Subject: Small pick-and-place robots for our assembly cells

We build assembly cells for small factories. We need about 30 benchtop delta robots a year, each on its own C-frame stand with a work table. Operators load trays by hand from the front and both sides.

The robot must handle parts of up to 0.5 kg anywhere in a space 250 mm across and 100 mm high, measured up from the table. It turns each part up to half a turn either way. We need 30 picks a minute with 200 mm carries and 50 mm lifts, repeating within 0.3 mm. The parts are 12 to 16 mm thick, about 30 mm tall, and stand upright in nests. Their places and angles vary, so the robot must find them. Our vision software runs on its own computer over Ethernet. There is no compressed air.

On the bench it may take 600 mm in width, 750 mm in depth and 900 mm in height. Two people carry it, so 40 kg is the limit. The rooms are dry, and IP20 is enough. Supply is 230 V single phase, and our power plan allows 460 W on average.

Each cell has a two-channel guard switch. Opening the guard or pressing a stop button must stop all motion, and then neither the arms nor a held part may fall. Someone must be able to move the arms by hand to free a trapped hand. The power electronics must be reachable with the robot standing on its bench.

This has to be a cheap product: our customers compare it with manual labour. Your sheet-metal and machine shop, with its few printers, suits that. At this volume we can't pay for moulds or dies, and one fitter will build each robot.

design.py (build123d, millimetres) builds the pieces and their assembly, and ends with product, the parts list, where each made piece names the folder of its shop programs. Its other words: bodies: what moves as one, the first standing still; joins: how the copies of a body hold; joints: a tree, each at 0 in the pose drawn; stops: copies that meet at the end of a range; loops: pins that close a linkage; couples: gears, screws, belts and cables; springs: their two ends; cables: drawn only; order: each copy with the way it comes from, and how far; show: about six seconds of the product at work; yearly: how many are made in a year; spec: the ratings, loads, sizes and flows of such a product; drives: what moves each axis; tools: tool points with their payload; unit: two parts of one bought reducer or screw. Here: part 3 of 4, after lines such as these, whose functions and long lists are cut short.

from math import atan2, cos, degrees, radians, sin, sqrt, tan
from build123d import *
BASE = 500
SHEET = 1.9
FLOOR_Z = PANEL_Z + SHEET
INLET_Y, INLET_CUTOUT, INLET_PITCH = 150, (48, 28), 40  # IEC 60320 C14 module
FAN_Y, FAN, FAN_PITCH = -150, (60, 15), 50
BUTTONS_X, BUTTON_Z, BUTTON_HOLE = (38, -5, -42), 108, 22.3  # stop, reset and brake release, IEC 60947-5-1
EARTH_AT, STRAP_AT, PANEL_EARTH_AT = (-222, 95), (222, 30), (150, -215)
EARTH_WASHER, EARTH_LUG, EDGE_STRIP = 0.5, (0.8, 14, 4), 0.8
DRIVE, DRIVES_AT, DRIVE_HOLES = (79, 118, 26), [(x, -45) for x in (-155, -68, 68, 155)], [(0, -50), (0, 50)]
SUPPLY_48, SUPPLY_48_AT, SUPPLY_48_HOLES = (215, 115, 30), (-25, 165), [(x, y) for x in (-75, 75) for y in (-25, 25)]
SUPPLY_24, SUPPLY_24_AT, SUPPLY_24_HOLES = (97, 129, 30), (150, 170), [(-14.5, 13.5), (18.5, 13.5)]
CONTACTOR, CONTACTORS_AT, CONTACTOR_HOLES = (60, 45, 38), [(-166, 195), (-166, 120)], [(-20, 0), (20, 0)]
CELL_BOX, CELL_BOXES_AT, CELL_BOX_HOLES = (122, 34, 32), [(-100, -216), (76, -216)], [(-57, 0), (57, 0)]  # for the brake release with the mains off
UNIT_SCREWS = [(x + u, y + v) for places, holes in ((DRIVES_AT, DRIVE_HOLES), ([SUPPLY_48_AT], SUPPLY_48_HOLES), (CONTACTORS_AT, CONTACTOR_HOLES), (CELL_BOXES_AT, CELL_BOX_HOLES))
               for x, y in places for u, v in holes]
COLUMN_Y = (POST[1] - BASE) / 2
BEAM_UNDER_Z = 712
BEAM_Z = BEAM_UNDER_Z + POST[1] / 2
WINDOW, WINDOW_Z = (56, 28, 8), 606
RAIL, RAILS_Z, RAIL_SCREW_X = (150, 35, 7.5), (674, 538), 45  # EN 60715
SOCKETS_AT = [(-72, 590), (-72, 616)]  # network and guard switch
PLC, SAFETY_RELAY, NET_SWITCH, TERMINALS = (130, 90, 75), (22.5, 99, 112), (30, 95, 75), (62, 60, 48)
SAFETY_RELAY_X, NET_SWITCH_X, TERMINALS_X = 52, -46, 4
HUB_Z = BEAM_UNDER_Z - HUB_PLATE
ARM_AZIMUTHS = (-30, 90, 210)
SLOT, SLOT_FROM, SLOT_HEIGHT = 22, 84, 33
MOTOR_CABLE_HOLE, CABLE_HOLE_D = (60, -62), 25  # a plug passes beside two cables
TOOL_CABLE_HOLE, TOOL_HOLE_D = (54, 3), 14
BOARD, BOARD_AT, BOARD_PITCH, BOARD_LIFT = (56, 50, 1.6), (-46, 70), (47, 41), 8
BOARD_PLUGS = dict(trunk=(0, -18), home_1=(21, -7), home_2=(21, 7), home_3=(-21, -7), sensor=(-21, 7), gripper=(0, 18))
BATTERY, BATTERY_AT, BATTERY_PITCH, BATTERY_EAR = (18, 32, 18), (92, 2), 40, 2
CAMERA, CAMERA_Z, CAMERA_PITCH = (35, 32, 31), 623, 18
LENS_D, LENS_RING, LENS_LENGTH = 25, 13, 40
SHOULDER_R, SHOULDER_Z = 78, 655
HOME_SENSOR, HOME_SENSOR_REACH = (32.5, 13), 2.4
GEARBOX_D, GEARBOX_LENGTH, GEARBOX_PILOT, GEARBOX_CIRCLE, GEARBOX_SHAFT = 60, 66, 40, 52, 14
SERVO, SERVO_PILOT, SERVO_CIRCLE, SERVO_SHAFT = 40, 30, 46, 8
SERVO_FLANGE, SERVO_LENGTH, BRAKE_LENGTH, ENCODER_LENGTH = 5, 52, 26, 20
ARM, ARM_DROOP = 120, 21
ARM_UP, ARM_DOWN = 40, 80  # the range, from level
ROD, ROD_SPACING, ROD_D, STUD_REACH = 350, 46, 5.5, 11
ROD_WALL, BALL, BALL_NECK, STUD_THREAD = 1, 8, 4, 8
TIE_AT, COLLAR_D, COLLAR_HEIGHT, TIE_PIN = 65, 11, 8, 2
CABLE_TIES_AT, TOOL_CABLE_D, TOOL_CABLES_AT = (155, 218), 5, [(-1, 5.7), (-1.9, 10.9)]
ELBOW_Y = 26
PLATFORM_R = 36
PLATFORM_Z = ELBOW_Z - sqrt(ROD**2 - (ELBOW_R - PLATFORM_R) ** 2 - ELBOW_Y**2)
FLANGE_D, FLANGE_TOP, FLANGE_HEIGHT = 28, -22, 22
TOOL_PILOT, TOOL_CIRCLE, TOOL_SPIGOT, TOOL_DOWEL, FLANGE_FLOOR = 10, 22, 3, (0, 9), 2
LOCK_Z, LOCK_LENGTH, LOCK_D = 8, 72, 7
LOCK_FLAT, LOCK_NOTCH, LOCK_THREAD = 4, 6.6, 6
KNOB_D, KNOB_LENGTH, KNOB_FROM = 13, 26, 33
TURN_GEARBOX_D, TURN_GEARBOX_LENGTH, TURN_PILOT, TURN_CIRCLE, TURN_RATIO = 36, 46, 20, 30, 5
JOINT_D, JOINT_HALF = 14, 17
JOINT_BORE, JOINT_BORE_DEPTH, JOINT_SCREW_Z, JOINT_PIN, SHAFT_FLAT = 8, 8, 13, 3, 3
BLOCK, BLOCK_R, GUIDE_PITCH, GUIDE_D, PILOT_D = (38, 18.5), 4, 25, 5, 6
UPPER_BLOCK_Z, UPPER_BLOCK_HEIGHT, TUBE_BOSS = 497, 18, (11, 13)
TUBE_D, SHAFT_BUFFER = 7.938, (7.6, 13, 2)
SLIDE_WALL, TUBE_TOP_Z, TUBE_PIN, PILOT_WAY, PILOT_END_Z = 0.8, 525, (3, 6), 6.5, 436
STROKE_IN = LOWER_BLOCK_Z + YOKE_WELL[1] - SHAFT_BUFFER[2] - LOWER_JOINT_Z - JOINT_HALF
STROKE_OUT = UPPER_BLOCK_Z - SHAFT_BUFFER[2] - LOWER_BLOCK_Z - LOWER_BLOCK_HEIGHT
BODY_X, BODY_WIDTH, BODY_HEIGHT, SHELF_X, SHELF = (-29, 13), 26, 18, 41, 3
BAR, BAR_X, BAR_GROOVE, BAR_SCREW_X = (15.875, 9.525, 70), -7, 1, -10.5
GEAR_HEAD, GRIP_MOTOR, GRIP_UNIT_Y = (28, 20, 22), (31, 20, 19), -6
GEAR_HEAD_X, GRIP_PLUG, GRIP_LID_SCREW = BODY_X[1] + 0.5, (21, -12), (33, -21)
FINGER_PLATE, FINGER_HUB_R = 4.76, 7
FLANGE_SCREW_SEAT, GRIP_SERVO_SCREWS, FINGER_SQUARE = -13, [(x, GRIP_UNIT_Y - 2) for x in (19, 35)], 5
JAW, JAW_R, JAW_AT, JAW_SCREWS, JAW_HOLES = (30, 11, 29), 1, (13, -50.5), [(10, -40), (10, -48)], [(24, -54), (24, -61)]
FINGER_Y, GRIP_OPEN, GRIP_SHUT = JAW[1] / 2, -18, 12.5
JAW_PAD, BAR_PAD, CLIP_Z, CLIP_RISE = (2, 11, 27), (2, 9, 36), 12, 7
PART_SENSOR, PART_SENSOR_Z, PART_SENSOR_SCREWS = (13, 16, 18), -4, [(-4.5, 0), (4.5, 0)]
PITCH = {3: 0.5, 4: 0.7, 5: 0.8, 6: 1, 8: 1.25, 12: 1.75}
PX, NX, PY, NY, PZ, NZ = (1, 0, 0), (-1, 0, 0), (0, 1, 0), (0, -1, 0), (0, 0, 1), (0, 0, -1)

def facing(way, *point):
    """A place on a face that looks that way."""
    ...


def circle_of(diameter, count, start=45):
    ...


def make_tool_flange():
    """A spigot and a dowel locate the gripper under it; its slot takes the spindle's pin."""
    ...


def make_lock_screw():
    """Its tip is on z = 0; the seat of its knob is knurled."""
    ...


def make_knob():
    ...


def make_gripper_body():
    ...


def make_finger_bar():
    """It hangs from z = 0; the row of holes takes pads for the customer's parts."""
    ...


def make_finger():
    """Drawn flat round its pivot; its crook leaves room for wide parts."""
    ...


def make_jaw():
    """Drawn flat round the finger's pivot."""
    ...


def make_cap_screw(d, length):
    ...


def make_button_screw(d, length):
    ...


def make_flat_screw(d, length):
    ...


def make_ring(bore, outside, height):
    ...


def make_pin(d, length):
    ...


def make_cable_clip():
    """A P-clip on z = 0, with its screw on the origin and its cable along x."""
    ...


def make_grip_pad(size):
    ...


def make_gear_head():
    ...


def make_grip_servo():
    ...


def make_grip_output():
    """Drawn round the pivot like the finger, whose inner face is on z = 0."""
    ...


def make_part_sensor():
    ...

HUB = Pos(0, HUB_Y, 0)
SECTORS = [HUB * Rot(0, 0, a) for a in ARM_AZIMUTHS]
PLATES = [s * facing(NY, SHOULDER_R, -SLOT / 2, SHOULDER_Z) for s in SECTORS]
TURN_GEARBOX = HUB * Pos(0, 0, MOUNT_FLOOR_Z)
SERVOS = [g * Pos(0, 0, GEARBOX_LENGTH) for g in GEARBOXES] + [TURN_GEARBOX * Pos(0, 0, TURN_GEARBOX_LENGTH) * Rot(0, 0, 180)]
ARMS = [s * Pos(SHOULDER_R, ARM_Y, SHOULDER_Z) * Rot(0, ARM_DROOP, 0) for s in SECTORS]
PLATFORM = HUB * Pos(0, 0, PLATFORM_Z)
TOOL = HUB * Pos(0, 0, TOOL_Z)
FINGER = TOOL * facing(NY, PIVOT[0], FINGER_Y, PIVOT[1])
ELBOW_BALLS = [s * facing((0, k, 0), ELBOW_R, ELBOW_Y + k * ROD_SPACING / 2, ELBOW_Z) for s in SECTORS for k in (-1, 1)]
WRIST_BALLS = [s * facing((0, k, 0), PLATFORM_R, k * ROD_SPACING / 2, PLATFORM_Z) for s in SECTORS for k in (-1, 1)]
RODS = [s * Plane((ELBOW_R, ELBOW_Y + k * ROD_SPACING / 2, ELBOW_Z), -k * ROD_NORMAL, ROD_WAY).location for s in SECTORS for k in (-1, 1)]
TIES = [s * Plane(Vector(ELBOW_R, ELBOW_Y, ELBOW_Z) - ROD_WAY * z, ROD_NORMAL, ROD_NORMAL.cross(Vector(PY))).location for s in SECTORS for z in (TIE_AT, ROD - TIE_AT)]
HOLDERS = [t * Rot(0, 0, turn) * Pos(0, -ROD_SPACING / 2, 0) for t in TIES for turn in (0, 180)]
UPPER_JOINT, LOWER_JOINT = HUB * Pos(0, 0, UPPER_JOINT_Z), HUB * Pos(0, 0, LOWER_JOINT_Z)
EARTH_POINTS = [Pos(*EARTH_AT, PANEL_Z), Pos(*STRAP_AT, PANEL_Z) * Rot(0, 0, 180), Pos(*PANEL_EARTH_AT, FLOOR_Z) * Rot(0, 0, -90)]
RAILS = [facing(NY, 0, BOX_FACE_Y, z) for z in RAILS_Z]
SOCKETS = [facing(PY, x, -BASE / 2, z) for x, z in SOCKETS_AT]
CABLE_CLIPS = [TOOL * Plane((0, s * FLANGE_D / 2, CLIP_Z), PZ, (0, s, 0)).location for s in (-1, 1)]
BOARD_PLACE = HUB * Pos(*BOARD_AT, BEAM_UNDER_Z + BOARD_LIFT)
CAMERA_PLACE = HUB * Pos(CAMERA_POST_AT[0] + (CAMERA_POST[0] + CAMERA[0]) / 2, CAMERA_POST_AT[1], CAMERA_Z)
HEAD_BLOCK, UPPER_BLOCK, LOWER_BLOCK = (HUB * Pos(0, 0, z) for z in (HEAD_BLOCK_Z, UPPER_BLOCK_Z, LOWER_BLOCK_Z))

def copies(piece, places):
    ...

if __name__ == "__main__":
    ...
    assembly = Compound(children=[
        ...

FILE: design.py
        UPPER_BLOCK * facing(NY, 0, BLOCK[1] / 2, UPPER_BLOCK_HEIGHT / 2) * make_pin(*TUBE_PIN),  # Tube pin-1
        *copies(make_ring(*SHAFT_BUFFER), [UPPER_BLOCK * Pos(0, 0, -SHAFT_BUFFER[2]), LOWER_JOINT * Pos(0, 0, JOINT_HALF)]),  # Shaft buffer
        TOOL * make_tool_flange(),  # Tool flange-1
        TOOL * Pos(*TOOL_DOWEL, -4) * make_pin(3, 8),  # Flange dowel-1
        TOOL * facing(PX, LOCK_FLAT, 0, LOCK_Z) * make_lock_screw(),  # Lock screw-1
        TOOL * facing(PX, LOCK_FLAT + KNOB_FROM, 0, LOCK_Z) * make_knob(),  # Knob-1
        TOOL * make_gripper_body(),  # Gripper body-1
        *copies(make_cap_screw(3, 20), [TOOL * facing(NZ, x, y, FLANGE_SCREW_SEAT) for x, y in circle_of(TOOL_CIRCLE, 4)]),  # Flange screw
        TOOL * Pos(BAR_X, 0, BAR_GROOVE - BODY_HEIGHT) * make_finger_bar(),  # Finger bar-1
        TOOL * Pos(BAR_SCREW_X, 0, 0) * make_flat_screw(4, 25),  # Bar screw-1
        TOOL * make_gear_head(),  # Grip gear head-1
        TOOL * make_grip_servo(),  # Grip servo-1
        *copies(make_flat_screw(3, 8), [TOOL * Pos(x, y, 0) for x, y in GRIP_SERVO_SCREWS]),  # Grip servo screw
        FINGER * make_grip_output(),  # Grip output-1
        FINGER * Pos(0, 0, -FINGER_PLATE) * make_finger(),  # Finger-1
        FINGER * Pos(0, 0, -FINGER_PLATE - 0.8) * make_ring(3.2, 9, 0.8),  # Finger washer-1
        FINGER * facing(NZ, 0, 0, -FINGER_PLATE - 0.8) * make_button_screw(3, 6),  # Finger screw-1
        FINGER * make_jaw(),  # Jaw-1
        *copies(make_flat_screw(3, 16), [FINGER * Pos(x, y, JAW[1]) for x, y in JAW_SCREWS]),  # Jaw screw
        TOOL * Pos(BAR_X + BAR[0] / 2, 0, BAR_GROOVE - BODY_HEIGHT - BAR[2] + BAR_PAD[2] / 2) * make_grip_pad(BAR_PAD),  # Bar pad-1
        FINGER * Pos(JAW_AT[0] - JAW[0] / 2, JAW_AT[1], JAW[1] / 2) * Rot(90, 0, 180) * make_grip_pad(JAW_PAD),  # Grip pad-1
        *copies(make_cable_clip(), CABLE_CLIPS),  # Cable clip
        *copies(make_button_screw(3, 6), [c * Pos(0, 0, 1.6) for c in CABLE_CLIPS]),  # Clip screw
        TOOL * Pos(BODY_X[0] - PART_SENSOR[0] / 2, 0, PART_SENSOR_Z) * make_part_sensor(),  # Part sensor-1
        *copies(make_button_screw(3, 20), [TOOL * facing(NX, BODY_X[0] - PART_SENSOR[0], y, z) for y, z in PART_SENSOR_SCREWS]),  # Sensor screw
    ])


# ---------------------------------------------------------------- Product

def named(piece, *numbers):
    return [f"{piece}-{k}" for k in numbers]


def run(piece, last, first=1):
    return named(piece, *range(first, last + 1))


def at(place, *point):
    return list((place * Pos(*point)).position) if point else list(place.position)


def way(place, *direction):
    return list((place * Pos(*direction)).position - place.position)


def made(folder, material, finish, **more):
    return {"folder": folder, "material": material, "finish": finish, **more}


def bought(name, finish, material, grams, *threads):
    return {"bought": name, "finish": finish, "material": material, "grams": grams, **({"threads": list(threads)} if threads else {})}


def thread(male, d, start, end, pitch=None):
    return {"male": male, "d": d, "pitch": pitch or PITCH[d], "from": list(start), "to": list(end)}


def tapped_holes(d, points, direction, depth):
    return [thread(False, d, p, Vector(p) + Vector(direction) * depth) for p in points]


def gearbox_threads(length, circle, screw):
    return tapped_holes(screw, [(x, y, 0) for x, y in circle_of(circle, 4)], PZ, 2 * screw) + tapped_holes(4, [(x, y, length) for x, y in circle_of(SERVO_CIRCLE, 2)], NZ, 9)


def unit_threads(holes, screw=4):
    return tapped_holes(screw, [(x, y, 0) for x, y in holes], PZ, 6)


YOKE_THREAD = thread(False, 3, (-JOINT_D / 2, 0, JOINT_SCREW_Z), (-3, 0, JOINT_SCREW_Z))
STEEL, PLATE_STEEL, ALU, SHEET_ALU, STAINLESS, ACETAL = "steel DC01", "mild steel S235", "aluminium 6061-T6", "aluminium 5052-H32", "stainless steel 304", "acetal (POM)"
WHITE, ANODISED, EARTH_WIRE = "#eeeeee paint", "aluminium", "#9acd32 rubber"
SHOULDER_MOTOR = "servo motor 48 V 100 W, 40 mm flange, 0.32 N m, with 24 V brake and 17-bit encoder"
TURN_MOTOR = "servo motor 48 V 50 W, 40 mm flange, 0.16 N m, with 17-bit multi-turn absolute encoder"
SHOULDER_GEARS = "planetary gearbox 60 mm, 20:1, 5 arcmin, 14 mm keyed shaft in two sealed bearings"
TURN_GEARS = "planetary gearbox 36 mm, 5:1, 8 mm shaft with a flat in two sealed bearings"
UNIVERSAL = "universal joint 14 x 34, bores 8, one hub with a set screw and one with a 3 mm pin hole"
GRIP_UNIT = "bus servo with self-locking worm gear 59 x 20 x 22, 12 V 0.9 A, 1.2 N m, 1.8 N m peak, RS-485, with position sensor and current limit"
FOOT_UNIT, STOP_UNIT = "levelling foot 55 mm, M12", "emergency stop button 22 mm, two normally closed contacts, 24 V 3 A"
RESET_UNIT, RELEASE_UNIT = (f"{colour} push button 22 mm, one normally open contact, 24 V 3 A" for colour in ("blue", "black"))

PIECES = {
    "Base shell": made("base_shell", STEEL, WHITE),
    "Spine": made("spine", PLATE_STEEL, WHITE),
    "Column pad": made("column_pad", PLATE_STEEL, WHITE),
    "Foot block": made("foot_block", PLATE_STEEL, WHITE),
    "Bottom panel": made("bottom_panel", "galvanised steel DX51D", "zinc steel"),
    "Column": made("column", PLATE_STEEL, WHITE),
    "Beam": made("beam", PLATE_STEEL, WHITE),
    "Column foot": made("column_foot", PLATE_STEEL, WHITE),
    "Box plate": made("box_plate", STEEL, WHITE),
    "Box hood": made("box_hood", STEEL, WHITE),
    "Hub plate": made("hub_plate", ALU, ANODISED),
    "Cap": made("cap", "PETG", "#eeeeee plastic"),
    "Hub board": made("hub_board", "FR4", "green"),
    "Camera post": made("camera_post", ALU, ANODISED),
    "Motor plate": made("motor_plate", ALU, ANODISED),
    "Motor cover": made("motor_cover", "ASA", "#eeeeee plastic"),
    "Cover bar": made("cover_bar", ALU, ANODISED),
    "Cover lid": made("cover_lid", SHEET_ALU, WHITE),
    "Upper arm": made("upper_arm", SHEET_ALU, ANODISED),
    "Crossbar": made("crossbar", "stainless steel 303", "stainless steel"),
    "Rod": made("rod", STAINLESS, "stainless steel"),
    "Rod end": made("rod_end", ALU, ANODISED),
    "Liner": made("liner", ACETAL, "black plastic"),
    "Collar": made("collar", ALU, ANODISED),
    "Spring holder": made("spring_holder", ACETAL, "#ddd6b4 plastic"),
    "Platform": made("platform", ALU, ANODISED),
    "Outer spacer": made("outer_spacer", ALU, ANODISED),
    "Inner spacer": made("inner_spacer", ALU, ANODISED),
    "Bearing cap": made("bearing_cap", STAINLESS, "stainless steel"),
    "Spindle": made("spindle", "stainless steel 303", "stainless steel"),
    "Turn mount": made("turn_mount", ALU, ANODISED),
    "Head block": made("head_block", ALU, ANODISED),
    "Upper block": made("upper_block", ALU, ANODISED),
    "Lower block": made("lower_block", ALU, ANODISED),
    "Guide bush": made("guide_bush", ACETAL, "black plastic"),
    "Tube bush": made("tube_bush", ACETAL, "black plastic"),
    "Slide tube": made("slide_tube", STAINLESS, "stainless steel"),
    "Tool flange": made("tool_flange", ALU, ANODISED, threads=[thread(False, LOCK_THREAD, (FLANGE_D / 2, 0, LOCK_Z), (TOOL_PILOT / 2, 0, LOCK_Z))]),
    "Lock screw": made("lock_screw", "stainless steel 420", "stainless steel", threads=[thread(True, LOCK_THREAD, (0, 0, 0), (0, 0, 12))]),
    "Knob": made("knob", ACETAL, "black plastic"),
    "Gripper body": made("gripper_body", ALU, ANODISED),
    "Finger bar": made("finger_bar", ALU, ANODISED),
    "Finger": made("finger", ALU, ANODISED),
    "Jaw": made("jaw", ALU, ANODISED),

    "Foot pad": bought(FOOT_UNIT, "black rubber", "PA6-GF30", 55),
    "Foot stud": bought(FOOT_UNIT, "zinc steel", "steel", 50, thread(True, 12, (0, 0, 5), (0, 0, 45))),
    "Servo drive": bought("servo drive 24 to 70 V DC, 5 A, 15 A peak, EtherCAT, with enable input, 24 V brake output and a release input that feeds the brake itself", "black paint", "aluminium", 260, *unit_threads(DRIVE_HOLES)),
    "Motor supply": bought("enclosed power supply 230 V to 48 V 7.3 A 350 W", "aluminium", "aluminium", 760, *unit_threads(SUPPLY_48_HOLES)),
    "Logic supply": bought("enclosed power supply 230 V to 24 V 4.5 A 108 W", "aluminium", "aluminium", 340, *unit_threads(SUPPLY_24_HOLES, 3)),
    "Contactor": bought("contactor, two poles 230 V AC 9 A, 24 V coil with diode, mirror contact", "grey plastic", "PA6", 190, *unit_threads(CONTACTOR_HOLES)),
    "Cell box": bought("battery box with eight lithium AA cells in series, 12 V 3 Ah, fuse 2 A", "black plastic", "ABS", 165, *unit_threads(CELL_BOX_HOLES)),
    "Mains inlet": bought("IEC C14 inlet 250 V 6 A with two-pole switch, fuse T4A and filter", "black plastic", "PA6", 70),
    "Fan": bought("fan 60 x 15, 24 V 2 W", "black plastic", "PBT", 35),
    **{f"{name} button": bought(unit, f"{colour} plastic", "PA6", grams, thread(True, 22, (0, 0, 0), (0, 0, -14), 1))
       for name, unit, colour, grams in (("Stop", STOP_UNIT, "red", 30), ("Reset", RESET_UNIT, "blue", 15), ("Brake release", RELEASE_UNIT, "black", 15))},
    **{f"{name} contacts": bought(unit, "black plastic", "PA6", 35, thread(False, 22, (0, 0, 0), (0, 0, -14), 1))
       for name, unit in (("Stop", STOP_UNIT), ("Reset", RESET_UNIT), ("Brake release", RELEASE_UNIT))},
    "Rail": bought("DIN rail 35 x 7.5, 150 long", "zinc steel", "steel", 50),

    "PLC": bought("motion PLC 24 V 12 W, EtherCAT, RS-485, 16 inputs, 16 outputs, rail clip", "dark grey plastic", "PC-ABS", 450),
    "Safety relay": bought("safety relay 24 V 2 W, two channels, monitored manual reset, three safety contacts 6 A and a signal contact, rail clip", "yellow plastic", "PA6", 180),
    "Terminals": bought("terminal strip 24 V 10 A, ten ways with fuses and two diodes, rail clip", "grey plastic", "PA6", 110),
    "Network switch": bought("PoE network switch 24 V 10 W, five ports, rail clip", "dark grey paint", "aluminium", 220),
    "Network socket": bought("M12 Ethernet panel socket", "nickel", "brass", 20, thread(True, 12, (0, 0, 0), (0, 0, -16), 1)),
    "Guard socket": bought("M12 panel socket, four poles, 24 V 4 A", "nickel", "brass", 20, thread(True, 12, (0, 0, 0), (0, 0, -16), 1)),
    **{f"{place} edge strip": bought(f"self-adhesive edge strip, {length} long", "black rubber", "rubber", length / 40) for place, length in (("Base", 130), ("Window", 150), ("Beam", 280))},
    "Standoff": bought("hexagon standoff M3 x 8, male and female", "brass", "brass", 2, thread(True, 3, (0, 0, 0), (0, 0, -6)), thread(False, 3, (0, 0, BOARD_LIFT), (0, 0, BOARD_LIFT - 6))),
    "Camera": bought("GigE camera, 1/1.8 inch, PoE 3 W, C-mount", "black paint", "aluminium", 75, thread(False, 25.4, (0, 0, -LENS_RING), (0, 0, 5 - LENS_RING), 0.794),
                     *tapped_holes(3, [(-CAMERA[0] / 2, 0, (CAMERA[2] + s * CAMERA_PITCH) / 2) for s in (-1, 1)], PX, 6)),
    "Lens": bought("C-mount lens 5 mm", "#e4e4e4 paint", "aluminium", 55, thread(True, 25.4, (0, 0, 0), (0, 0, 4), 0.794)),
    "Home sensor": bought("inductive sensor M5, 24 V 10 mA, 1.5 mm on all metals", "stainless steel", "stainless steel", 4, thread(True, 5, (0, 0, 0), (0, 0, 28), 0.5)),
    "Buffer": bought("urethane sleeve 4.8 x 14 x 10, 90 Shore A", "black rubber", "rubber", 1.6),
    "Stop pin": bought("hardened dowel pin 5 x 24, ISO 8734", "steel", "hardened steel", 3.7),
    "Shoulder gearbox": bought(SHOULDER_GEARS, "blackened steel", "steel", 620, *gearbox_threads(GEARBOX_LENGTH, GEARBOX_CIRCLE, 5)),
    "Shoulder sun shaft": bought(SHOULDER_GEARS, "steel", "steel", 20),
    "Shoulder output shaft": bought(SHOULDER_GEARS, "steel", "steel", 220),
    "Shoulder stator": bought(SHOULDER_MOTOR, "black paint", "steel", 320),
    "Shoulder rotor": bought(SHOULDER_MOTOR, "steel", "steel", 95),
    "Shoulder brake": bought(SHOULDER_MOTOR, "aluminium", "steel", 190),
    "Shoulder encoder": bought(SHOULDER_MOTOR, "black plastic", "PA6", 45),
    "Turn gearbox": bought(TURN_GEARS, "blackened steel", "steel", 190, *gearbox_threads(TURN_GEARBOX_LENGTH, TURN_CIRCLE, 3)),
    "Turn sun shaft": bought(TURN_GEARS, "steel", "steel", 20),
    "Turn output shaft": bought(TURN_GEARS, "steel", "steel", 35),
    "Turn stator": bought(TURN_MOTOR, "black paint", "steel", 260),
    "Turn rotor": bought(TURN_MOTOR, "steel", "steel", 70),
    "Turn encoder": bought(TURN_MOTOR, "black plastic", "PA6", 45),
    "Encoder battery": bought("encoder battery box with lead, 3.6 V primary cell ER14250", "black plastic", "ABS", 16),
    "Ball stud": bought("ball stud 8 mm, M5, long neck, hardened and lapped", "stainless steel", "stainless steel 420", 5, thread(True, 5, (0, 0, -STUD_REACH), (0, 0, -STUD_REACH - STUD_THREAD))),
    # The rods bow 1.2 mm each at the ties, and the spring is left with 15 N, all of it on the balls; 13 N once each liner has worn 0.5
    "Spring": bought("extension spring 0.8 x 6.3 x 19, 9 coils, free length 19 over the eyes, 2.4 N/mm, 4 N initial tension, 15 N as fitted", "stainless steel", "stainless spring steel 301", 1),
    "Cable tie": bought("cable tie 4 mm", "white plastic", "PA6", 0.3),
    "Cable clip": bought("P-clip for a 5 mm cable", "black plastic", "PA6", 0.4),
    **{piece: bought(f"self-adhesive grip pad {width} x {length} x {thick}, grey NBR, 50 Shore A", "#c8c8c8 rubber", "rubber NBR", 0.8) for piece, (thick, width, length) in (("Grip pad", JAW_PAD), ("Bar pad", BAR_PAD))},
    "Finger washer": bought("wide washer M3, ISO 7093", "zinc steel", "steel", 0.3),
    "Earth washer": bought("toothed lock washer M4, DIN 6797", "zinc steel", "spring steel", 0.2),
    "Earth lug": bought("crimp ring terminal M4, 1.5 mm2", "tin", "copper", 1),
    "Cord grip": bought("split cable grommet for a 14 mm hole, two 5 mm cables", "black rubber", "rubber", 2),
    "Circlip": bought("circlip DIN 471, 8 x 0.8", "blackened steel", "spring steel", 0.2),
    "Circlip spacer": bought("ground spacer ring 8 x 10 x 2", "steel", "steel", 0.4),
    **{piece: bought(UNIVERSAL, "blackened steel", "steel", 11, YOKE_THREAD) for piece in ("Drive yoke", "Spindle yoke")},
    **{piece: bought(UNIVERSAL, "blackened steel", "steel", 11) for piece in ("Head yoke", "Lower yoke")},
    **{piece: bought(UNIVERSAL, "steel", "steel", 2) for piece in ("Upper cross", "Lower cross")},
    "Pilot rod": bought("precision shaft 6 h6 x 182 with a set-screw flat, hardened, ground and blackened", "blackened steel", "hardened shaft steel", 40),
    "Guide rod": bought("precision shaft 5 h6 x 209 with three set-screw flats, hardened and ground", "stainless steel", "stainless steel 420", 31),
    "Shaft buffer": bought("urethane washer 7.6 x 13 x 2, 90 Shore A", "grey rubber", "rubber", 0.2),
    "Grip gear head": bought(GRIP_UNIT, "aluminium", "aluminium", 38, *tapped_holes(3, [(x, y, -SHELF) for x, y in GRIP_SERVO_SCREWS], NZ, 5.5)),
    "Grip servo": bought(GRIP_UNIT, "#333333 paint", "steel", 48),
    "Grip output": bought(GRIP_UNIT, "steel", "steel", 3, thread(False, 3, (0, 0, 0.3 - FINGER_PLATE), (0, 0, 7.3 - FINGER_PLATE))),
    "Part sensor": bought("photoelectric sensor 24 V 20 mA, 100 mm", "#333333 plastic", "ABS", 8),
    **{piece: {"bought": size} for size, pieces in {
        "ISO4035 M12": ["Foot nut"], "ISO4035 M12x1": ["Socket nut"], "ISO4035 M5x0.5": ["Sensor nut"], "ISO4032 M4": ["Earth nut"], "ISO10511 M4": ["Fan nut"], "STUD M4x12": ["Earth stud"],
        "CLINCH M3": ["Inlet nut"], "CLINCH M4": ["Panel nut", "Hood nut"], "INSERT M3x6": ["Cap insert"], "ISO7089 M8": ["Hub washer"],
        "ISO7380 M3x5": ["Supply screw"], "ISO7380 M3x6": ["Board screw", "Bearing screw", "Finger screw", "Lid screw", "Clip screw", "Battery screw"], "ISO7380 M3x8": ["Inlet screw"], "ISO7380 M3x20": ["Cap screw", "Sensor screw"],
        "ISO7380 M4x6": ["Unit screw"], "ISO7380 M4x8": ["Panel screw", "Hood screw"], "ISO7380 M4x10": ["Cover screw"], "ISO7380 M4x25": ["Fan screw"], "ISO7380 M5x8": ["Rail screw"],
        "ISO4762 M4x12": ["Motor screw"], "ISO4762 M4x16": ["Mount screw"], "ISO4762 M4x20": ["Clamp screw"], "ISO4762 M8x16": ["Hub bolt"], "ISO4762 M8x25": ["Column bolt"],
        "ISO10642 M3x8": ["Grip servo screw"], "ISO10642 M3x10": ["Turn gearbox screw"], "ISO10642 M3x12": ["Camera screw"], "ISO10642 M3x16": ["Jaw screw"],
        "ISO4762 M3x20": ["Flange screw"], "ISO10642 M4x20": ["Post screw"], "ISO10642 M4x25": ["Bar screw", "Cover bar screw"],
        "ISO10642 M5x16": ["Gearbox screw"], "ISO10642 M5x20": ["Plate screw"], "ISO4026 M3x4": ["Crossbar screw", "Yoke screw"], "ISO4026 M4x6": ["Block screw"],
        "ISO2338 2x5": ["Guide pin"], "ISO2338 3x6": ["Tube pin"], "ISO2338 3x8": ["Flange dowel"], "ISO2338 3x12": ["Clocking pin"], "ISO2338 3x14": ["Yoke pin"],
        "ISO2338 2x12": ["Post dowel"], "ISO2338 2x14": ["Bush pin"], "ISO2338 2x16": ["Collar pin"], "ISO2338 4x20": ["Column dowel"], "ISO2338 5x16": ["Hub dowel", "Plate dowel"],
        "BEARING 688": ["Bearing outer ring", "Bearing inner ring"]}.items() for piece in pieces},
}

THREE, SIX = (1, 2, 3), (1, 2, 3, 4, 5, 6)


def both(piece, k):
    """The two copies that the k-th arm, rod or tie has."""
    return named(piece, 2 * k - 1, 2 * k)


def pairs(first, second, kind):
    return [[a, b, kind] for a, b in zip(first, second)]


BODIES = {
    "frame": ["Base shell-1"],
    **{f"arm {k}": [f"{p}-{k}" for p in ("Upper arm", "Clamp screw", "Crossbar", "Crossbar screw", "Shoulder output shaft")] + both("Ball stud", k) for k in THREE},
    **{f"rotor {k}": [f"Shoulder rotor-{k}", f"Shoulder sun shaft-{k}"] for k in THREE},
    **{f"rod {k}": [f"Rod-{k}", *both("Rod end", k), *both("Liner", k), *both("Collar", k), *both("Collar pin", k), *run("Cable tie", 2 * (k == 1))] for k in SIX},
    # A tie's two holders are joined only by their spring, which keeps them in line: they move as one body
    **{f"tie {k}": [*both("Spring holder", k), f"Spring-{k}"] for k in SIX},
    "platform": ["Platform-1", *run("Ball stud", 12, 7), *run("Bearing outer ring", 2), "Outer spacer-1", "Bearing cap-1", *run("Bearing screw", 3)],
    "turn rotor": ["Turn rotor-1", "Turn sun shaft-1"],
    "turn drive": ["Turn output shaft-1", "Drive yoke-1", "Yoke screw-1"],
    "upper cross": ["Upper cross-1"],
    "upper shaft": ["Head yoke-1", "Yoke pin-1", "Head block-1", "Pilot rod-1", *run("Guide rod", 2), "Lower block-1", "Tube bush-1", "Bush pin-1", *run("Block screw", 7)],
    "lower shaft": ["Slide tube-1", "Upper block-1", "Tube pin-1", *run("Guide bush", 2), *run("Guide pin", 2), *run("Shaft buffer", 2), "Lower yoke-1", "Yoke pin-2"],
    "lower cross": ["Lower cross-1"],
    "tool": ["Spindle-1", *run("Bearing inner ring", 2), "Inner spacer-1", "Circlip spacer-1", "Circlip-1", "Spindle yoke-1", "Yoke screw-2", "Clocking pin-1",
             "Tool flange-1", "Flange dowel-1", "Lock screw-1", "Knob-1", "Gripper body-1", *run("Flange screw", 4), "Finger bar-1", "Bar screw-1", "Bar pad-1",
             "Grip gear head-1", "Grip servo-1", *run("Grip servo screw", 2), "Part sensor-1", *run("Sensor screw", 2), *run("Cable clip", 2), *run("Clip screw", 2)],
    "finger": ["Grip output-1", "Finger-1", "Finger washer-1", "Finger screw-1", "Jaw-1", *run("Jaw screw", 2), "Grip pad-1"],
}

# Every screw on a moving link, and the gripper's lock screw, has a locking patch on its thread; it isn't drawn
JOINS = [
    # MIG stitch welds inside the base, and a dressed mitre weld between column and beam; the shell's own corner welds aren't drawn
    *pairs(run("Spine", 2) + run("Foot block", 4), ["Base shell-1"] * 6, "weld"),
    *pairs(run("Spine", 2), ["Column pad-1"] * 2, "weld"),
    *pairs(["Beam-1", *run("Column foot", 2)], ["Column-1"] * 3, "weld"),
    *pairs([*run("Panel nut", 4), *run("Inlet nut", 2), *run("Earth stud", 2)], ["Base shell-1"] * 8, "press"),
    ["Earth stud-3", "Bottom panel-1", "press"],
    *pairs(run("Hood nut", 4), ["Box hood-1"] * 4, "press"),
    *pairs(["Base edge strip-1", "Window edge strip-1", "Beam edge strip-1"], ["Base shell-1", "Box plate-1", "Beam-1"], "glue"),
    *pairs(run("Column dowel", 2), run("Column foot", 2), "press"),
    *pairs(run("Hub dowel", 2), ["Hub plate-1"] * 2, "press"),
    *pairs(run("Plate dowel", 3), run("Motor plate", 3), "press"),
    *pairs(run("Stop pin", 6), named("Motor plate", *sorted(THREE * 2)), "press"),
    # The buffers are 4% under size, and are stretched over pins and tube
    *pairs(run("Buffer", 6) + run("Shaft buffer", 2), run("Stop pin", 6) + ["Slide tube-1"] * 2, "press"),
    ["Post dowel-1", "Camera post-1", "press"],
    ["Cord grip-1", "Hub plate-1", "press"],
    # The knurled inserts are melted in
    *pairs(run("Cap insert", 3), ["Cap-1"] * 3, "press"),
    # Their own spring clips snap onto the rails from the front
    *pairs(["PLC-1", "Safety relay-1", "Terminals-1", "Network switch-1"], named("Rail", 1, 2, 2, 2), "clamp"),
    *pairs(run("Upper arm", 3), run("Shoulder output shaft", 3), "clamp"),
    *pairs(run("Crossbar", 3), run("Upper arm", 3), "press"),
    # The rod ends are bonded with epoxy in one length jig
    *pairs(run("Rod end", 12), named("Rod", *sorted(SIX * 2)), "glue"),
    *pairs(run("Liner", 12), run("Rod end", 12), "press"),
    *pairs(run("Collar pin", 12), run("Collar", 12), "press"),
    *pairs(run("Cable tie", 2), ["Rod-1"] * 2, "tie"),
    *pairs(run("Bearing inner ring", 2), ["Spindle-1"] * 2, "press"),
    ["Circlip-1", "Spindle-1", "snap"],
    # Retaining compound, once the tube is on its shoulder and its pin is pressed flush
    ["Slide tube-1", "Upper block-1", "glue"],
    *pairs(run("Guide bush", 2) + run("Guide pin", 2) + ["Tube pin-1"], ["Upper block-1"] * 5, "press"),
    *pairs(["Tube bush-1", "Bush pin-1"], ["Lower block-1"] * 2, "press"),
    *pairs(named("Yoke pin", 1, 1, 2, 2), ["Head yoke-1", "Head block-1", "Lower yoke-1", "Slide tube-1"], "press"),
    *pairs(["Clocking pin-1", "Flange dowel-1", "Knob-1"], ["Spindle-1", "Tool flange-1", "Lock screw-1"], "press"),
    *pairs(["Bar pad-1", "Grip pad-1"], ["Finger bar-1", "Jaw-1"], "glue"),
]


def joint(name, kind, on, moves, place, axis, span=None):
    return {"name": name, "type": kind, "on": on, "moves": moves, "at": at(place), "axis": way(place, *axis), **({"range": span} if span else {})}


BALL_SWING = {"tilt": [-35, 35], "lean": [-35, 35], "turn": [-90, 90]}
JOINTS = [
    *[joint(f"shoulder {k}", "hinge", "frame", f"arm {k}", ARMS[k - 1], PY, [-ARM_UP - ARM_DROOP, ARM_DOWN - ARM_DROOP]) for k in THREE],
    *[joint(f"shoulder rotor {k}", "hinge", "frame", f"rotor {k}", SERVOS[k - 1], NZ) for k in THREE],
    *[joint(f"elbow {k}", "ball", f"arm {(k + 1) // 2}", f"rod {k}", ELBOW_BALLS[k - 1], PZ, BALL_SWING) for k in SIX],
    *[joint(f"tie pivot {k}", "hinge", f"rod {k - 1 + k % 2}", f"tie {k}", HOLDERS[2 * k - 2], PX, [-35, 35]) for k in SIX],
    joint("wrist", "ball", "rod 1", "platform", WRIST_BALLS[0], PZ, BALL_SWING),
    joint("axis 4", "hinge", "frame", "turn drive", TURN_GEARBOX, PZ, [-180, 180]),
    joint("axis 4 rotor", "hinge", "frame", "turn rotor", SERVOS[3], PZ),
    joint("upper pin x", "hinge", "turn drive", "upper cross", UPPER_JOINT, PX, [-40, 40]),
    joint("upper pin y", "hinge", "upper cross", "upper shaft", UPPER_JOINT, PY, [-40, 40]),
    joint("telescope", "slide", "upper shaft", "lower shaft", UPPER_BLOCK, NZ, [-STROKE_IN, STROKE_OUT]),
    joint("lower pin y", "hinge", "lower shaft", "lower cross", LOWER_JOINT, PY, [-40, 40]),
    joint("spindle", "hinge", "platform", "tool", PLATFORM, PZ),
    joint("grip", "hinge", "tool", "finger", FINGER, NZ, [GRIP_OPEN, GRIP_SHUT]),
]
LOOPS = [
    # The cups are open toward each other, and the ties' springs hold them on their balls
    *[{"between": [f"rod {k}", "platform"], "type": "ball", "at": at(WRIST_BALLS[k - 1])} for k in SIX[1:]],
    # Each cheek of a holder, and each ear of the spindle's yoke, has its own bearing on the pin
    *[{"between": [f"tie {k}", f"rod {k + k % 2}"], "at": at(HOLDERS[2 * k - 1], x, 0, 0), "axis": way(HOLDERS[2 * k - 1], *PX)} for k in SIX for x in (-7, 7)],
    *[{"between": ["lower cross", "tool"], "at": at(LOWER_JOINT, x, 0, 0), "axis": list(PX)} for x in (-5.5, 5.5)],
]


def fixed(d, *corners, finish="black rubber"):
    """A cable that lies still: straight runs, and a bend of over three diameters at each corner."""
    points, radius = [Vector(c) for c in corners], 3.2 * d
    through = [(points[0], points[1] - points[0])]
    for a, b, c in zip(points, points[1:], points[2:]):
        come, go = (b - a).normalized(), (c - b).normalized()
        half = radians(come.get_angle(go)) / 2
        reach = max(radius * tan(half), d)
        through += [(b - come * reach, come), (b + (go - come).normalized() * reach * tan(half / 2), come + go), (b + go * reach, go)]
    through.append((points[-1], points[-1] - points[-2]))
    return {"d": d, "finish": finish, "through": [["frame", list(p), list(t.normalized())] for p, t in through]}


FRONT_ROW, BACK_ROW, LOW_ROW, HIGH_ROW = COLUMN_Y + 4, COLUMN_Y - 5, BEAM_Z - 3.5, BEAM_Z + 5.5
PLUG_Z, OVER_Z, COVER_RUN_Z = FLOOR_Z + 14, FLOOR_Z + 31, SHOULDER_Z + 31
LOOP_Y, LOOP_LOW, LOOP_HIGH, LOOP_LAYER = 25, FLOOR_Z + 3.5, 108, 7  # the service loop between spines and drives rolls out with the drawer, 390 far
DRIVE_REAR, DRIVE_FRONT = DRIVES_AT[0][1] - DRIVE[1] / 2 - 8, DRIVES_AT[0][1] + DRIVE[1] / 2 + 8
SUPPLY_48_Y, SUPPLY_24_Y = SUPPLY_48_AT[1] - SUPPLY_48[1] / 2 - 8, SUPPLY_24_AT[1] - SUPPLY_24[1] / 2 - 8
CONTACTOR_FRONT, CONTACTOR_REAR = ([y + s * CONTACTOR[1] / 2 for _, y in CONTACTORS_AT] for s in (1, -1))
BUTTON_Y = BASE / 2 - SHEET - 42
PLC_Z = RAILS_Z[0] - PLC[1] / 2
RELAY_Z, TERMINALS_Z, SWITCH_Z = (RAILS_Z[1] + size[1] / 2 for size in (SAFETY_RELAY, TERMINALS, NET_SWITCH))
DRIVE_X = [x for x, _ in DRIVES_AT]


def drive_cable(drive, power, *onward):
    """From a drive's encoder or motor plug through the service loop, up the column and into the beam."""
    x, lane = DRIVE_X[drive] + (18 if power else -18), 12 * drive + 6 * power - 21
    turn = abs(lane) - 195
    return fixed(5 + power, (x, DRIVE_REAR, PLUG_Z), (x, turn, PLUG_Z), (lane, turn, LOOP_LOW), (lane, LOOP_Y, LOOP_LOW), (lane, LOOP_Y, LOOP_HIGH),
                 (lane, FRONT_ROW, LOOP_HIGH), (lane, FRONT_ROW, LOW_ROW), *onward, finish="orange rubber" if power else "green rubber")


def into_cover(sector, power):
    s, (r, y) = SECTORS[sector], MOTOR_CABLE_HOLE
    r += 3.5 if power else -3.5
    plug = [at(SERVOS[sector], -7, 30, 27)] if power else [at(s, r + 1.5, -135, COVER_RUN_Z), at(SERVOS[sector], -7, 30, SERVO_LENGTH + BRAKE_LENGTH + 5)]
    return [at(s, r, y, LOW_ROW), at(s, r, y, COVER_RUN_Z), *plug]


def onto_board(plug, height):
    return [at(BOARD_PLACE, *BOARD_PLUGS[plug], height), at(BOARD_PLACE, *BOARD_PLUGS[plug], BOARD[2])]


def onto_lug(k, reach):
    return [at(EARTH_POINTS[k], 0, y, EARTH_WASHER + 2.1) for y in (reach, EARTH_LUG[1])]


def home_cable(sector, height, *between):
    s, r, z = SECTORS[sector], SHOULDER_R + HOME_SENSOR[0], SHOULDER_Z + HOME_SENSOR[1]
    r0, y0 = MOTOR_CABLE_HOLE[0], MOTOR_CABLE_HOLE[1] + 6
    return fixed(3, at(s, r, HOME_SENSOR_REACH - SLOT / 2 - 28, z), at(s, r, y0, z), at(s, r, y0, COVER_RUN_Z + 3), at(s, r0, y0, COVER_RUN_Z + 3), at(s, r0, y0, height),
                 *between, *onto_board(f"home_{sector + 1}", 28))


def up_the_column(lane):
    return [(lane, BACK_ROW, LOOP_HIGH - LOOP_LAYER), (lane, BACK_ROW, WINDOW_Z - 6)]


def out_of_drawer(x, lane):
    """Back over the drives, through the inner layer of the service loop and up the column."""
    turn, low, high = abs(lane) - 160, LOOP_LOW + LOOP_LAYER, LOOP_HIGH - LOOP_LAYER
    return [(x, turn, OVER_Z), (lane, turn, low + 12), (lane, -80, low), (lane, LOOP_Y - LOOP_LAYER, low), (lane, LOOP_Y - LOOP_LAYER, high), *up_the_column(lane)]


def through_clip(side):
    return [("tool", (side * CLIP_RISE, side * (FLANGE_D / 2 + TOOL_CABLE_D / 2 + 0.85), CLIP_Z + u * 4), NZ) for u in (1, -1)]


def tool_cable(k, plug, *loop):
    """From the hub board through the hub plate, slack beside the first arm, along its rod, and in a free loop to the gripper."""
    r, y = TOOL_CABLE_HOLE[0] + 6 * k - 3, TOOL_CABLE_HOLE[1]
    x0, y0 = TOOL_CABLES_AT[k]
    cable = fixed(TOOL_CABLE_D, *onto_board(plug, 38 + 6 * k)[::-1], (15 + 4 * k, 75 + 4 * k, 758 + 6 * k), at(SECTORS[0], r, y, 758 + 6 * k), at(SECTORS[0], r, y, HUB_Z - 2))
    # Only grommet, ties and clip hold it; its slack lengths are drawn as riding with arm and platform
    cable["through"] += [["frame", at(SECTORS[0], r + 2, 11, SHOULDER_Z + 12), [0, 0, -1]], ["arm 1", at(ARMS[0], 20, 16, 6 * k - 19), way(ARMS[0], 1, 0.1, -0.2)],
                         ["arm 1", at(ARMS[0], 88, 35, 6 * k - 20), way(ARMS[0], 1, 0.2, -0.7)],
                         ["rod 1", at(RODS[0], -16, 17 + 6 * k, -TIE_AT), way(RODS[0], *NZ)], *[["rod 1", at(RODS[0], x0, y0, -z), way(RODS[0], *NZ)] for z in CABLE_TIES_AT]]
    cable["through"] += [[body, at(PLATFORM if body == "platform" else TOOL, *point), list(heading)] for body, point, heading in loop]
    return cable


# Mains, 230 V 3.4 A at most, three cores: inlet with switch, T4A fuse and filter -> logic supply, and through two contactors in series -> motor supply.
#   The earth core goes to a stud of its own on the shell, and a strap earths the drawer; above the base nothing is over 48 V.
# 48 V 7.3 A: motor supply -> drives. It is switched on its mains side, so no contact closes on the drives' capacitors. Drives 1 to 4 run shoulder 3, axis 4, shoulder 2 and shoulder 1;
#   a shoulder motor takes 2.7 A, 5.4 A at its peak, and the drive gives 15 A. Its orange cable holds three phases, earth and the 24 V 0.3 A brake; the green one the encoder.
# 24 V 4.5 A, of which 3.3 A are used: logic supply -> fused terminals -> PLC, safety relay, network switch, fan and drive logic. The red loop carries 48 V, 24 V, stop rail and release from drive to drive.
# Stop button and the socket for the cell's guard switch, two channels in series -> safety relay. Two of its contacts work one contactor each; the third feeds the stop rail,
#   24 V 1.6 A, for the brakes, the drives' enable inputs and the hub board with the gripper. A stop cuts all five drives, even with one contact welded.
#   The relay pulls in again only when the reset button is pressed and let go, in series with both mirror contacts. Its signal contact tells the PLC, which then waits for a start.
#   While it is held, the brake release button gives 24 V to the drives' release inputs, and the arms can be moved by hand. The three buttons share one eight-core cable.
#   Two cell boxes in series feed that button too, so that it works with the mains off; a diode each in the terminals keeps cells and logic supply apart.
# PLC -> drives by EtherCAT; PLC -> hub board by an eight-core trunk with the stop rail and RS-485; hub board -> three home sensors, part sensor, and the gripper servo,
#   which takes 0.9 A, 1.35 A at its peak, from a 12 V 2 A converter.
# 3.6 V: battery -> axis 4's encoder, which counts its turns while the robot is off; its zero is taught once, with the knob toward +x.
# Network switch -> camera (power over Ethernet), PLC, and the socket for the vision computer.
CABLES = [
    fixed(6, (-216, INLET_Y, 96), (-190, INLET_Y, 96), (-190, -110, 96), (-201, -110, PLUG_Z - 4), (-201, 242, PLUG_Z - 4), (-161, 242, PLUG_Z - 4), (-161, CONTACTOR_FRONT[0], PLUG_Z - 4), finish="grey rubber"),
    fixed(6, (-161, CONTACTOR_FRONT[0], PLUG_Z + 4), (-161, 242, PLUG_Z + 4), (92, 242, PLUG_Z), (92, 72, PLUG_Z), (132, 72, PLUG_Z), (132, SUPPLY_24_Y, PLUG_Z), finish="grey rubber"),
    fixed(6, (-150, CONTACTOR_REAR[0], PLUG_Z), (-150, CONTACTOR_FRONT[1], PLUG_Z), finish="grey rubber"),
    fixed(6, (-150, CONTACTOR_REAR[1], PLUG_Z), (-150, 76, PLUG_Z), (-100, 76, PLUG_Z), (-100, SUPPLY_48_Y, PLUG_Z), finish="grey rubber"),
    fixed(3, (-216, INLET_Y + 8, 84), (-204, INLET_Y + 8, 84), (-204, INLET_Y + 8, 62), *onto_lug(0, 40), finish=EARTH_WIRE),
    fixed(3, *onto_lug(1, 30)[::-1], (215, -60, OVER_Z), (202, PANEL_EARTH_AT[1], OVER_Z), *onto_lug(2, 34), finish=EARTH_WIRE),
    fixed(6, (15, SUPPLY_48_Y, PLUG_Z + 4), (15, 56, PLUG_Z + 10), (DRIVE_X[0] - 32, 56, PLUG_Z + 10), (DRIVE_X[0] - 32, DRIVE_FRONT, PLUG_Z + 3), finish="red rubber"),
    *[fixed(6, (a - 16, DRIVE_FRONT, PLUG_Z + 3), (a - 16, 44, PLUG_Z + 3), (b - 32, 44, PLUG_Z + 3), (b - 32, DRIVE_FRONT, PLUG_Z + 3), finish="red rubber") for a, b in zip(DRIVE_X, DRIVE_X[1:])],
    *[fixed(5, (a + 27, DRIVE_FRONT, PLUG_Z - 4), (a + 27, 40, PLUG_Z - 4), (b + 8, 40, PLUG_Z - 4), (b + 8, DRIVE_FRONT, PLUG_Z - 4), finish="blue rubber") for a, b in zip(DRIVE_X, DRIVE_X[1:])],
    fixed(5, (186, SUPPLY_24_Y, PLUG_Z + 3), (186, 76, PLUG_Z + 3), (186, 40, OVER_Z), *out_of_drawer(186, 7), (7, -280, WINDOW_Z - 6), (7, -280, TERMINALS_Z)),
    fixed(5, (DRIVE_X[3] - 16, DRIVE_FRONT, PLUG_Z + 3), (DRIVE_X[3] - 16, 52, PLUG_Z + 3), (172, 52, OVER_Z), *out_of_drawer(172, 14), (14, -290, WINDOW_Z - 6), (14, -290, TERMINALS_Z)),
    fixed(4, (-186, CONTACTOR_REAR[0], OVER_Z), (-186, CONTACTOR_FRONT[1], OVER_Z), finish="yellow rubber"),
    fixed(4, (-180, CONTACTOR_REAR[1], OVER_Z), *out_of_drawer(-180, -14), (-14, -268, WINDOW_Z - 6), (SAFETY_RELAY_X - 5, -305, WINDOW_Z - 2), (SAFETY_RELAY_X - 5, -305, RELAY_Z), finish="yellow rubber"),
    fixed(5, (DRIVE_X[0] + 8, DRIVE_FRONT, PLUG_Z - 4), (DRIVE_X[0] + 8, 66, PLUG_Z - 6), (-112, 66, OVER_Z), *out_of_drawer(-112, -7), (-7, -300, WINDOW_Z - 6), (-7, -300, PLC_Z), finish="blue rubber"),
    fixed(3, (SHEET + FAN[1] - BASE / 2, FAN_Y - 28, OVER_Z), (-200, FAN_Y - 28, OVER_Z), (-170, BACK_ROW, OVER_Z), (-21, BACK_ROW, OVER_Z), *up_the_column(-21)[1:], (-21, -262, WINDOW_Z - 6), (-21, -262, TERMINALS_Z)),
    fixed(4, (CELL_BOXES_AT[0][0] + CELL_BOX[0] / 2, CELL_BOXES_AT[0][1], PLUG_Z), (CELL_BOXES_AT[1][0] - CELL_BOX[0] / 2, CELL_BOXES_AT[1][1], PLUG_Z)),
    fixed(4, (-60, CELL_BOXES_AT[0][1] + CELL_BOX[1] / 2, OVER_Z - 4), *out_of_drawer(-60, 0), (0, -264, WINDOW_Z - 6), (0, -264, TERMINALS_Z)),
    fixed(5, (BUTTONS_X[0] + 8, BUTTON_Y, BUTTON_Z), (BUTTONS_X[0] + 8, -160, LOOP_HIGH - LOOP_LAYER), (21, -205, LOOP_HIGH - LOOP_LAYER), *up_the_column(21), (21, -270, WINDOW_Z - 6),
          (SAFETY_RELAY_X + 5, -285, WINDOW_Z + 2), (SAFETY_RELAY_X + 5, -285, RELAY_Z), finish="yellow rubber"),
    *[fixed(3, (a - 8, BUTTON_Y, z), (a - 8, BUTTON_Y - 16, z), (b + 8, BUTTON_Y - 16, z), (b + 8, BUTTON_Y, z), finish="yellow rubber")
      for a, b in zip(BUTTONS_X, BUTTONS_X[1:]) for z in (BUTTON_Z - 5, BUTTON_Z + 5)],
    fixed(4, (28, -284, TERMINALS_Z), (38, -290, PLC_Z)),
    fixed(4, (30, -262, TERMINALS_Z), (30, -262, 602), (SAFETY_RELAY_X + 6, -262, 602), (SAFETY_RELAY_X + 6, -262, RELAY_Z)),
    fixed(4, (SAFETY_RELAY_X + 5, -305, RELAY_Z), (SAFETY_RELAY_X + 5, -305, PLC_Z), finish="yellow rubber"),
    fixed(3, (-20, -276, TERMINALS_Z), (-20, -276, 598), (NET_SWITCH_X, -276, 598), (NET_SWITCH_X, -276, SWITCH_Z)),
    fixed(5, (-55, -302, SWITCH_Z), (-55, -302, PLC_Z), finish="blue rubber"),
    fixed(4, at(SOCKETS[1], 0, 0, -16), at(SOCKETS[1], 0, 0, -75), (SAFETY_RELAY_X, -325, SOCKETS_AT[1][1]), (SAFETY_RELAY_X, -325, RELAY_Z), finish="yellow rubber"),
    fixed(5, at(SOCKETS[0], 0, 0, -16), at(SOCKETS[0], 0, 0, -115), (NET_SWITCH_X, -365, 550), at(RAILS[1], NET_SWITCH_X, 12, RAIL[2] - 3 + NET_SWITCH[2]), finish="blue rubber"),
    fixed(6, (-20, -300, PLC_Z), (-20, -300, WINDOW_Z + 3), (-20, BACK_ROW, WINDOW_Z + 3), (-22, BACK_ROW, HIGH_ROW), (-22, -24, HIGH_ROW), (-36, 4, HIGH_ROW + 5), *onto_board("trunk", 30), finish="grey rubber"),
    fixed(5, (-44, -304, SWITCH_Z), (-44, -304, WINDOW_Z + 8), (22, -282, WINDOW_Z + 6), (22, BACK_ROW, WINDOW_Z + 6), (22, BACK_ROW, HIGH_ROW), (22, -24, HIGH_ROW), (50, 22, HIGH_ROW),
          at(HUB * Rot(0, 0, 30), 85, -12, BEAM_UNDER_Z + 3.5), at(HUB * Rot(0, 0, 30), 128, -12, BEAM_UNDER_Z + 3.5), at(CAMERA_PLACE, 34, 26, 90), at(CAMERA_PLACE, 8, 0, 66), at(CAMERA_PLACE, 8, 0, CAMERA[2] + 24)),
    *[drive_cable(0, p, (6 * p - 21, -24, LOW_ROW), (6 * p - 46, 4 * p, LOW_ROW), *into_cover(2, p)) for p in (0, 1)],
    drive_cable(1, 0, (-9, -40, LOW_ROW), (-17, -3, LOW_ROW), at(SERVOS[3], 17, 31, SERVO_LENGTH + 12), at(SERVOS[3], -2, 31, SERVO_LENGTH + 12)),
    drive_cable(1, 1, (-3, -100, LOW_ROW), (7, -52, LOW_ROW), at(SERVOS[3], -7, 35, 31)),
    fixed(2, at(HUB, *BATTERY_AT, BEAM_UNDER_Z + BATTERY[2]), at(SERVOS[3], -BATTERY_AT[0], -BATTERY_AT[1], SERVO_LENGTH + 12), *[at(SERVOS[3], x, 28, SERVO_LENGTH + 12) for x in (-40, -12)], finish="red rubber"),
    *[drive_cable(2, p, (6 * p + 3, -34, LOW_ROW), (7 * p + 33, 5 - 3 * p, LOW_ROW), *into_cover(1, p)) for p in (0, 1)],
    *[drive_cable(3, p, *into_cover(0, p)) for p in (0, 1)],
    home_cable(0, HIGH_ROW + 5, (-28, -12, HIGH_ROW + 5), (-28, 50, 748)),
    home_cable(1, 748),
    home_cable(2, 748),
    # The clips stand on the flange, above all that sweeps round; over the platform each cable has the slack to wind half a turn round its boss
    tool_cable(0, "gripper", ("platform", (8, 22, 90), (-1, 0.6, -0.25)), ("platform", (-55, 12, 58), (0, -0.7, -1)), ("platform", (-5, -23, 2), (0.1, 0, -1)),
               *through_clip(-1), ("tool", (-1, -18, -6), (1, -0.1, -1)), ("tool", (GRIP_PLUG[0], GRIP_UNIT_Y - GEAR_HEAD[1] / 2 - 3, GRIP_PLUG[1]), PX)),
    tool_cable(1, "sensor", ("platform", (54, -23, 94), (-0.6, 0.8, 0)), ("platform", (24, 24, 108), (-0.6, 0.8, 0)), ("platform", (1, 48, 80), (0, -0.1, -1)), ("platform", (16, 17, 2), (0, -0.15, -1)),
               *through_clip(1), ("tool", (2, 19, -4), (-1, 0.35, -1)), ("tool", (-10, 23, -9), (-1, 0.4, 0)), ("tool", (-19, 25, -9), NX), ("tool", (-31, 20, -9), (-1, -1, 0)), ("tool", (-36, 8, -9), NY)),
]


def put(names, direction=PZ, travel=30, **more):
    return {"put": [names] if isinstance(names, str) else names, "from": list(direction), "travel": travel, **more}


def lead(names, *moves):
    return {"put": names, "path": [list(move) for move in moves]}


def shoulder_steps(k):
    """Motor, gearbox and arm go onto their motor plate at the bench."""
    plate, arm = PLATES[k - 1], ARMS[k - 1]
    back, front, side = way(plate, *PZ), way(plate, *NZ), way(arm, *PY)
    return [
        {"group": f"drive {k}", "steps": [
            put([f"Shoulder gearbox-{k}", f"Shoulder sun shaft-{k}", f"Shoulder output shaft-{k}"]),
            put([f"Shoulder {p}-{k}" for p in ("stator", "rotor", "brake", "encoder")], back, 40), put(both("Motor screw", k), back, 110)]},
        {"group": f"arm {k}", "steps": [
            put(f"Upper arm-{k}"), put(f"Crossbar-{k}", side), put(f"Crossbar screw-{k}", way(arm, *PZ), 10),
            put(f"Ball stud-{2 * k - 1}", way(arm, *NY), 60), put(f"Ball stud-{2 * k}", side)]},
        {"group": f"shoulder {k}", "steps": [
            put(f"Motor plate-{k}"), put(f"Plate dowel-{k}"), put(both("Stop pin", k), front), put(both("Buffer", k), front), put(f"Home sensor-{k}", back), put(f"Sensor nut-{k}", back),
            put(f"Cover bar-{k}", back), put(both("Cover bar screw", k), front), put(f"@drive {k}", back, 90), put(run("Gearbox screw", 4 * k, 4 * k - 3), front),
            put(f"@arm {k}", front, 50), put(f"Clamp screw-{k}", way(arm, *PZ))]},
    ]


def cover_steps(k):
    """The covers go on from below, once the motors are plugged in, and are screwed from below."""
    return [lead([f"Motor cover-{k}"], (0, 0, -140), way(SECTORS[k - 1], 350, 200, 0)), put(both("Cover screw", k), NZ)]


def rod_steps(k):
    rod = RODS[k - 1]
    steps = [put(f"Rod-{k}")]
    for n, end in zip((2 * k - 1, 2 * k), (PZ, NZ)):
        tie = 2 * ((k - 1) // 2) + (1 if end == PZ else 2)
        holder = 2 * tie - k % 2
        steps += [put(f"Collar-{n}", way(rod, *end), 70), put(f"Spring holder-{holder}", way(HOLDERS[holder - 1], *PY)), put(f"Collar pin-{n}", way(rod, *PX), 20),
                  put(f"Rod end-{n}", way(rod, *end)), put(f"Liner-{n}", way(rod, *PY), 12)]
    return {"group": f"rod {k}", "steps": steps}


EARTH_STACK = ("washer", "lug", "nut")
ORDER = [
    {"group": "base", "steps": [
        put("Base shell-1"), put(run("Spine", 2), NZ, 110), put("Column pad-1", NZ, 110),
        put(named("Foot block", 1, 2), PX, 60), put(named("Foot block", 3, 4), NX, 60),
        *[lead(both("Panel nut", k), (0, -15, 0), (inward, 0, 0), (0, 0, -70)) for k, inward in ((1, 60), (2, -60))],
        put(run("Earth stud", 2), NZ, 20), *[lead([f"Earth {p}-{k}"], (0, 0, 15), (inward, 0, 0), (0, 0, -60)) for k, inward in ((1, 60), (2, -60)) for p in EARTH_STACK],
        lead(run("Inlet nut", 2), (70, 0, 0), (0, 0, -90)), put("Mains inlet-1", NX, 45), put(run("Inlet screw", 2), NX),
        put("Fan-1", PX, 60), put(run("Fan screw", 4), NX), lead(run("Fan nut", 4), (60, 0, 0), (0, 0, -90)), put("Base edge strip-1"),
        *[step for name in ("Stop", "Reset", "Brake release") for step in (put(f"{name} button-1", PY), put(f"{name} contacts-1", NY))]]},
    {"group": "C-frame", "steps": [put("Column-1"), put(run("Column foot", 2), NZ), put("Beam-1", PY, 60),
                                   put(run("Column dowel", 2), NZ), put("Beam edge strip-1", PY)]},
    {"group": "panel", "steps": [put("Bottom panel-1"), put("Earth stud-3", NZ), *[put(f"Earth {p}-3") for p in EARTH_STACK],
                                 put([*run("Servo drive", 4), "Motor supply-1", "Logic supply-1", *run("Contactor", 2), *run("Cell box", 2)], PZ, 40), put(run("Unit screw", len(UNIT_SCREWS)) + run("Supply screw", 2), NZ)]},
    *[{"group": f"foot {k}", "steps": [put([f"Foot pad-{k}", f"Foot stud-{k}"]), put(f"Foot nut-{k}", PZ, 45)]} for k in (1, 2, 3, 4)],
    put("@base"), put("@C-frame", PZ, 40), put(run("Column bolt", 4), NZ, 110), *[put(f"@foot {k}", NZ, 40) for k in (1, 2, 3, 4)],

    *[step for k in THREE for step in shoulder_steps(k)],
    {"group": "tube slide", "steps": [
        put("Upper block-1"), put(run("Guide bush", 2), NZ), put("Guide pin-1", NY), put("Guide pin-2", PY), put("Slide tube-1", NZ, 35), put("Tube pin-1", PY), put("Shaft buffer-1", NZ, 170)]},
    {"group": "guide slide", "steps": [put("Lower block-1"), put("Tube bush-1"), put("Bush pin-1", PY)]},
    {"group": "shaft", "steps": [
        put("Head block-1"), put(run("Guide rod", 2), NZ), put("Pilot rod-1", NZ), put(run("Block screw", 2), NY, 10), put("Block screw-3", PY, 10),
        put("@tube slide", NZ, 130), put("@guide slide", NZ, 110), put(run("Block screw", 5, 4), NY, 10), put(run("Block screw", 7, 6), PY, 10), put("Shaft buffer-2", NZ),
        put(["Lower yoke-1", "Lower cross-1", "Spindle yoke-1"], NZ), put(["Drive yoke-1", "Upper cross-1", "Head yoke-1"]), put(run("Yoke pin", 2), PY)]},
    {"group": "turn drive", "steps": [
        put(["Turn gearbox-1", "Turn sun shaft-1", "Turn output shaft-1"]), put(["Turn stator-1", "Turn rotor-1", "Turn encoder-1"], PZ, 40), put(both("Motor screw", 4), PZ, 80),
        put("Turn mount-1", NZ, 90), put(run("Turn gearbox screw", 4), NZ), put("@shaft", NZ), put("Yoke screw-1", NX, 10)]},
    {"group": "camera", "steps": [put("Camera post-1"), put("Post dowel-1"), put("Camera-1", PX), put(run("Camera screw", 2), NX), put("Lens-1", NZ)]},
    {"group": "hub", "steps": [
        put("Hub plate-1"), put(run("Hub dowel", 2)), put("Cord grip-1"), put(run("Cover lid", 3), NZ), put(run("Lid screw", 6), NZ),
        *[step for k in THREE for step in (put(f"@shoulder {k}", NZ, 110), put(both("Plate screw", k)))],
        put("@camera", NZ, 140), put("Post screw-1"), put(run("Standoff", 4)), put("Hub board-1"), put(run("Board screw", 4)),
        put("Encoder battery-1"), put(run("Battery screw", 2)), put("@turn drive", PZ, 430), put(run("Mount screw", 3), PZ, 90)]},
    lead(["@hub"], (0, 0, -20), (0, 420, 0)), put(run("Hub washer", 4), PZ, 40), put(run("Hub bolt", 4), PZ, 55),
    *[step for k in THREE for step in cover_steps(k)],

    {"group": "controls", "steps": [put("Box plate-1"), put(["Network socket-1", "Guard socket-1"], PY), put(run("Socket nut", 2), NY)]},
    put("@controls", NY), put(run("Rail", 2), NY), put(run("Rail screw", 4), NY), put("Window edge strip-1", NY),
    put("PLC-1", PX, 160), put("Network switch-1", PX, 160), put("Terminals-1", PX, 120), put("Safety relay-1", PX, 50),
    # The drawer is plugged up while it stands out, and then slid in
    put("@panel", PY, 510), put(run("Panel screw", 4), PY),

    {"group": "platform", "steps": [
        put("Platform-1"), put(["Bearing outer ring-1", "Bearing inner ring-1"]), put(["Outer spacer-1", "Inner spacer-1"]), put(["Bearing outer ring-2", "Bearing inner ring-2"]),
        put("Bearing cap-1"), put(run("Bearing screw", 3)), put("Spindle-1", NZ, 50), put("Circlip spacer-1", PZ, 25), put("Circlip-1", PZ, 25), put("Clocking pin-1", NX),
        *[put(f"Ball stud-{6 + k}", way(WRIST_BALLS[k - 1], *PZ), 12) for k in SIX]]},
    put("@platform", NZ), put("Yoke screw-2", PX, 10),
    *[rod_steps(k) for k in SIX],
    *[put(f"@rod {k}", way(ELBOW_BALLS[k - 1], *PZ), 20) for k in SIX],
    # Each spring is stretched with a hook, and its open eyes are hung in the holders
    *[put(f"Spring-{k}", way(TIES[k - 1], *PZ), 15) for k in SIX], {"put": run("Cable tie", 2), "in_place": "tied"},

    {"group": "lock", "steps": [put("Lock screw-1"), put("Knob-1", PX, 45)]},

    {"group": "finger", "steps": [put("Finger-1"), put("Jaw-1", NY), put(run("Jaw screw", 2), NY), put("Grip pad-1", NX)]},
    {"group": "flange", "steps": [put("Tool flange-1"), put("Flange dowel-1", NZ)]},
    {"group": "gripper", "steps": [
        put("Gripper body-1"), put("Finger bar-1", NZ), put("Bar screw-1"), put("Bar pad-1", PX), put(["Grip gear head-1", "Grip servo-1", "Grip output-1"], NZ), put(run("Grip servo screw", 2)),
        put("@flange"), put(run("Flange screw", 4), NZ, 100), put("Part sensor-1", NX), put(run("Sensor screw", 2), NX),
        put("@finger", PY), put("Finger washer-1", PY), put("Finger screw-1", PY),
        *[put(f"{p}-{k}", side) for k, side in ((1, NY), (2, PY)) for p in ("Cable clip", "Clip screw")]]},
    lead(["@gripper"], (0, 0, -28), (0, 260, 0)), put("@lock", PX),

    {"group": "cap", "steps": [put("Cap-1"), put(run("Cap insert", 3), NZ, 10)]},
    put("@cap", PZ, 100), *[lead([f"Cap screw-{k}"], (0, 0, -160), way(SECTORS[k - 1], 0, 150, 0)) for k in THREE],
    {"group": "hood", "steps": [put("Box hood-1"), lead(named("Hood nut", 1, 3), (0, -15, 0), (0, 0, 40), (0, 50, 0)), lead(named("Hood nut", 2, 4), (0, -15, 0), (0, 0, -40), (0, 50, 0))]},
    put("@hood", NY, 150), put(run("Hood screw", 4), PY),
]


def tool_at(x, y, rise, turn=0, grip=0):
    """The joint values that bring the tool so far from where it is drawn."""
    move = {"axis 4": turn, "grip": grip}
    for k, azimuth in zip(THREE, map(radians, ARM_AZIMUTHS)):
        out = x * cos(azimuth) + y * sin(azimuth) + PLATFORM_R - SHOULDER_R
        aside, drop = y * cos(azimuth) - x * sin(azimuth) - ELBOW_Y, SHOULDER_Z - PLATFORM_Z - rise
        along = (out**2 + drop**2 + ARM**2 + aside**2 - ROD**2) / (2 * ARM)
        move[f"shoulder {k}"] = round(degrees(atan2(drop, out) - atan2(sqrt(out**2 + drop**2 - along**2), along)) - ARM_DROOP, 1)
    return move
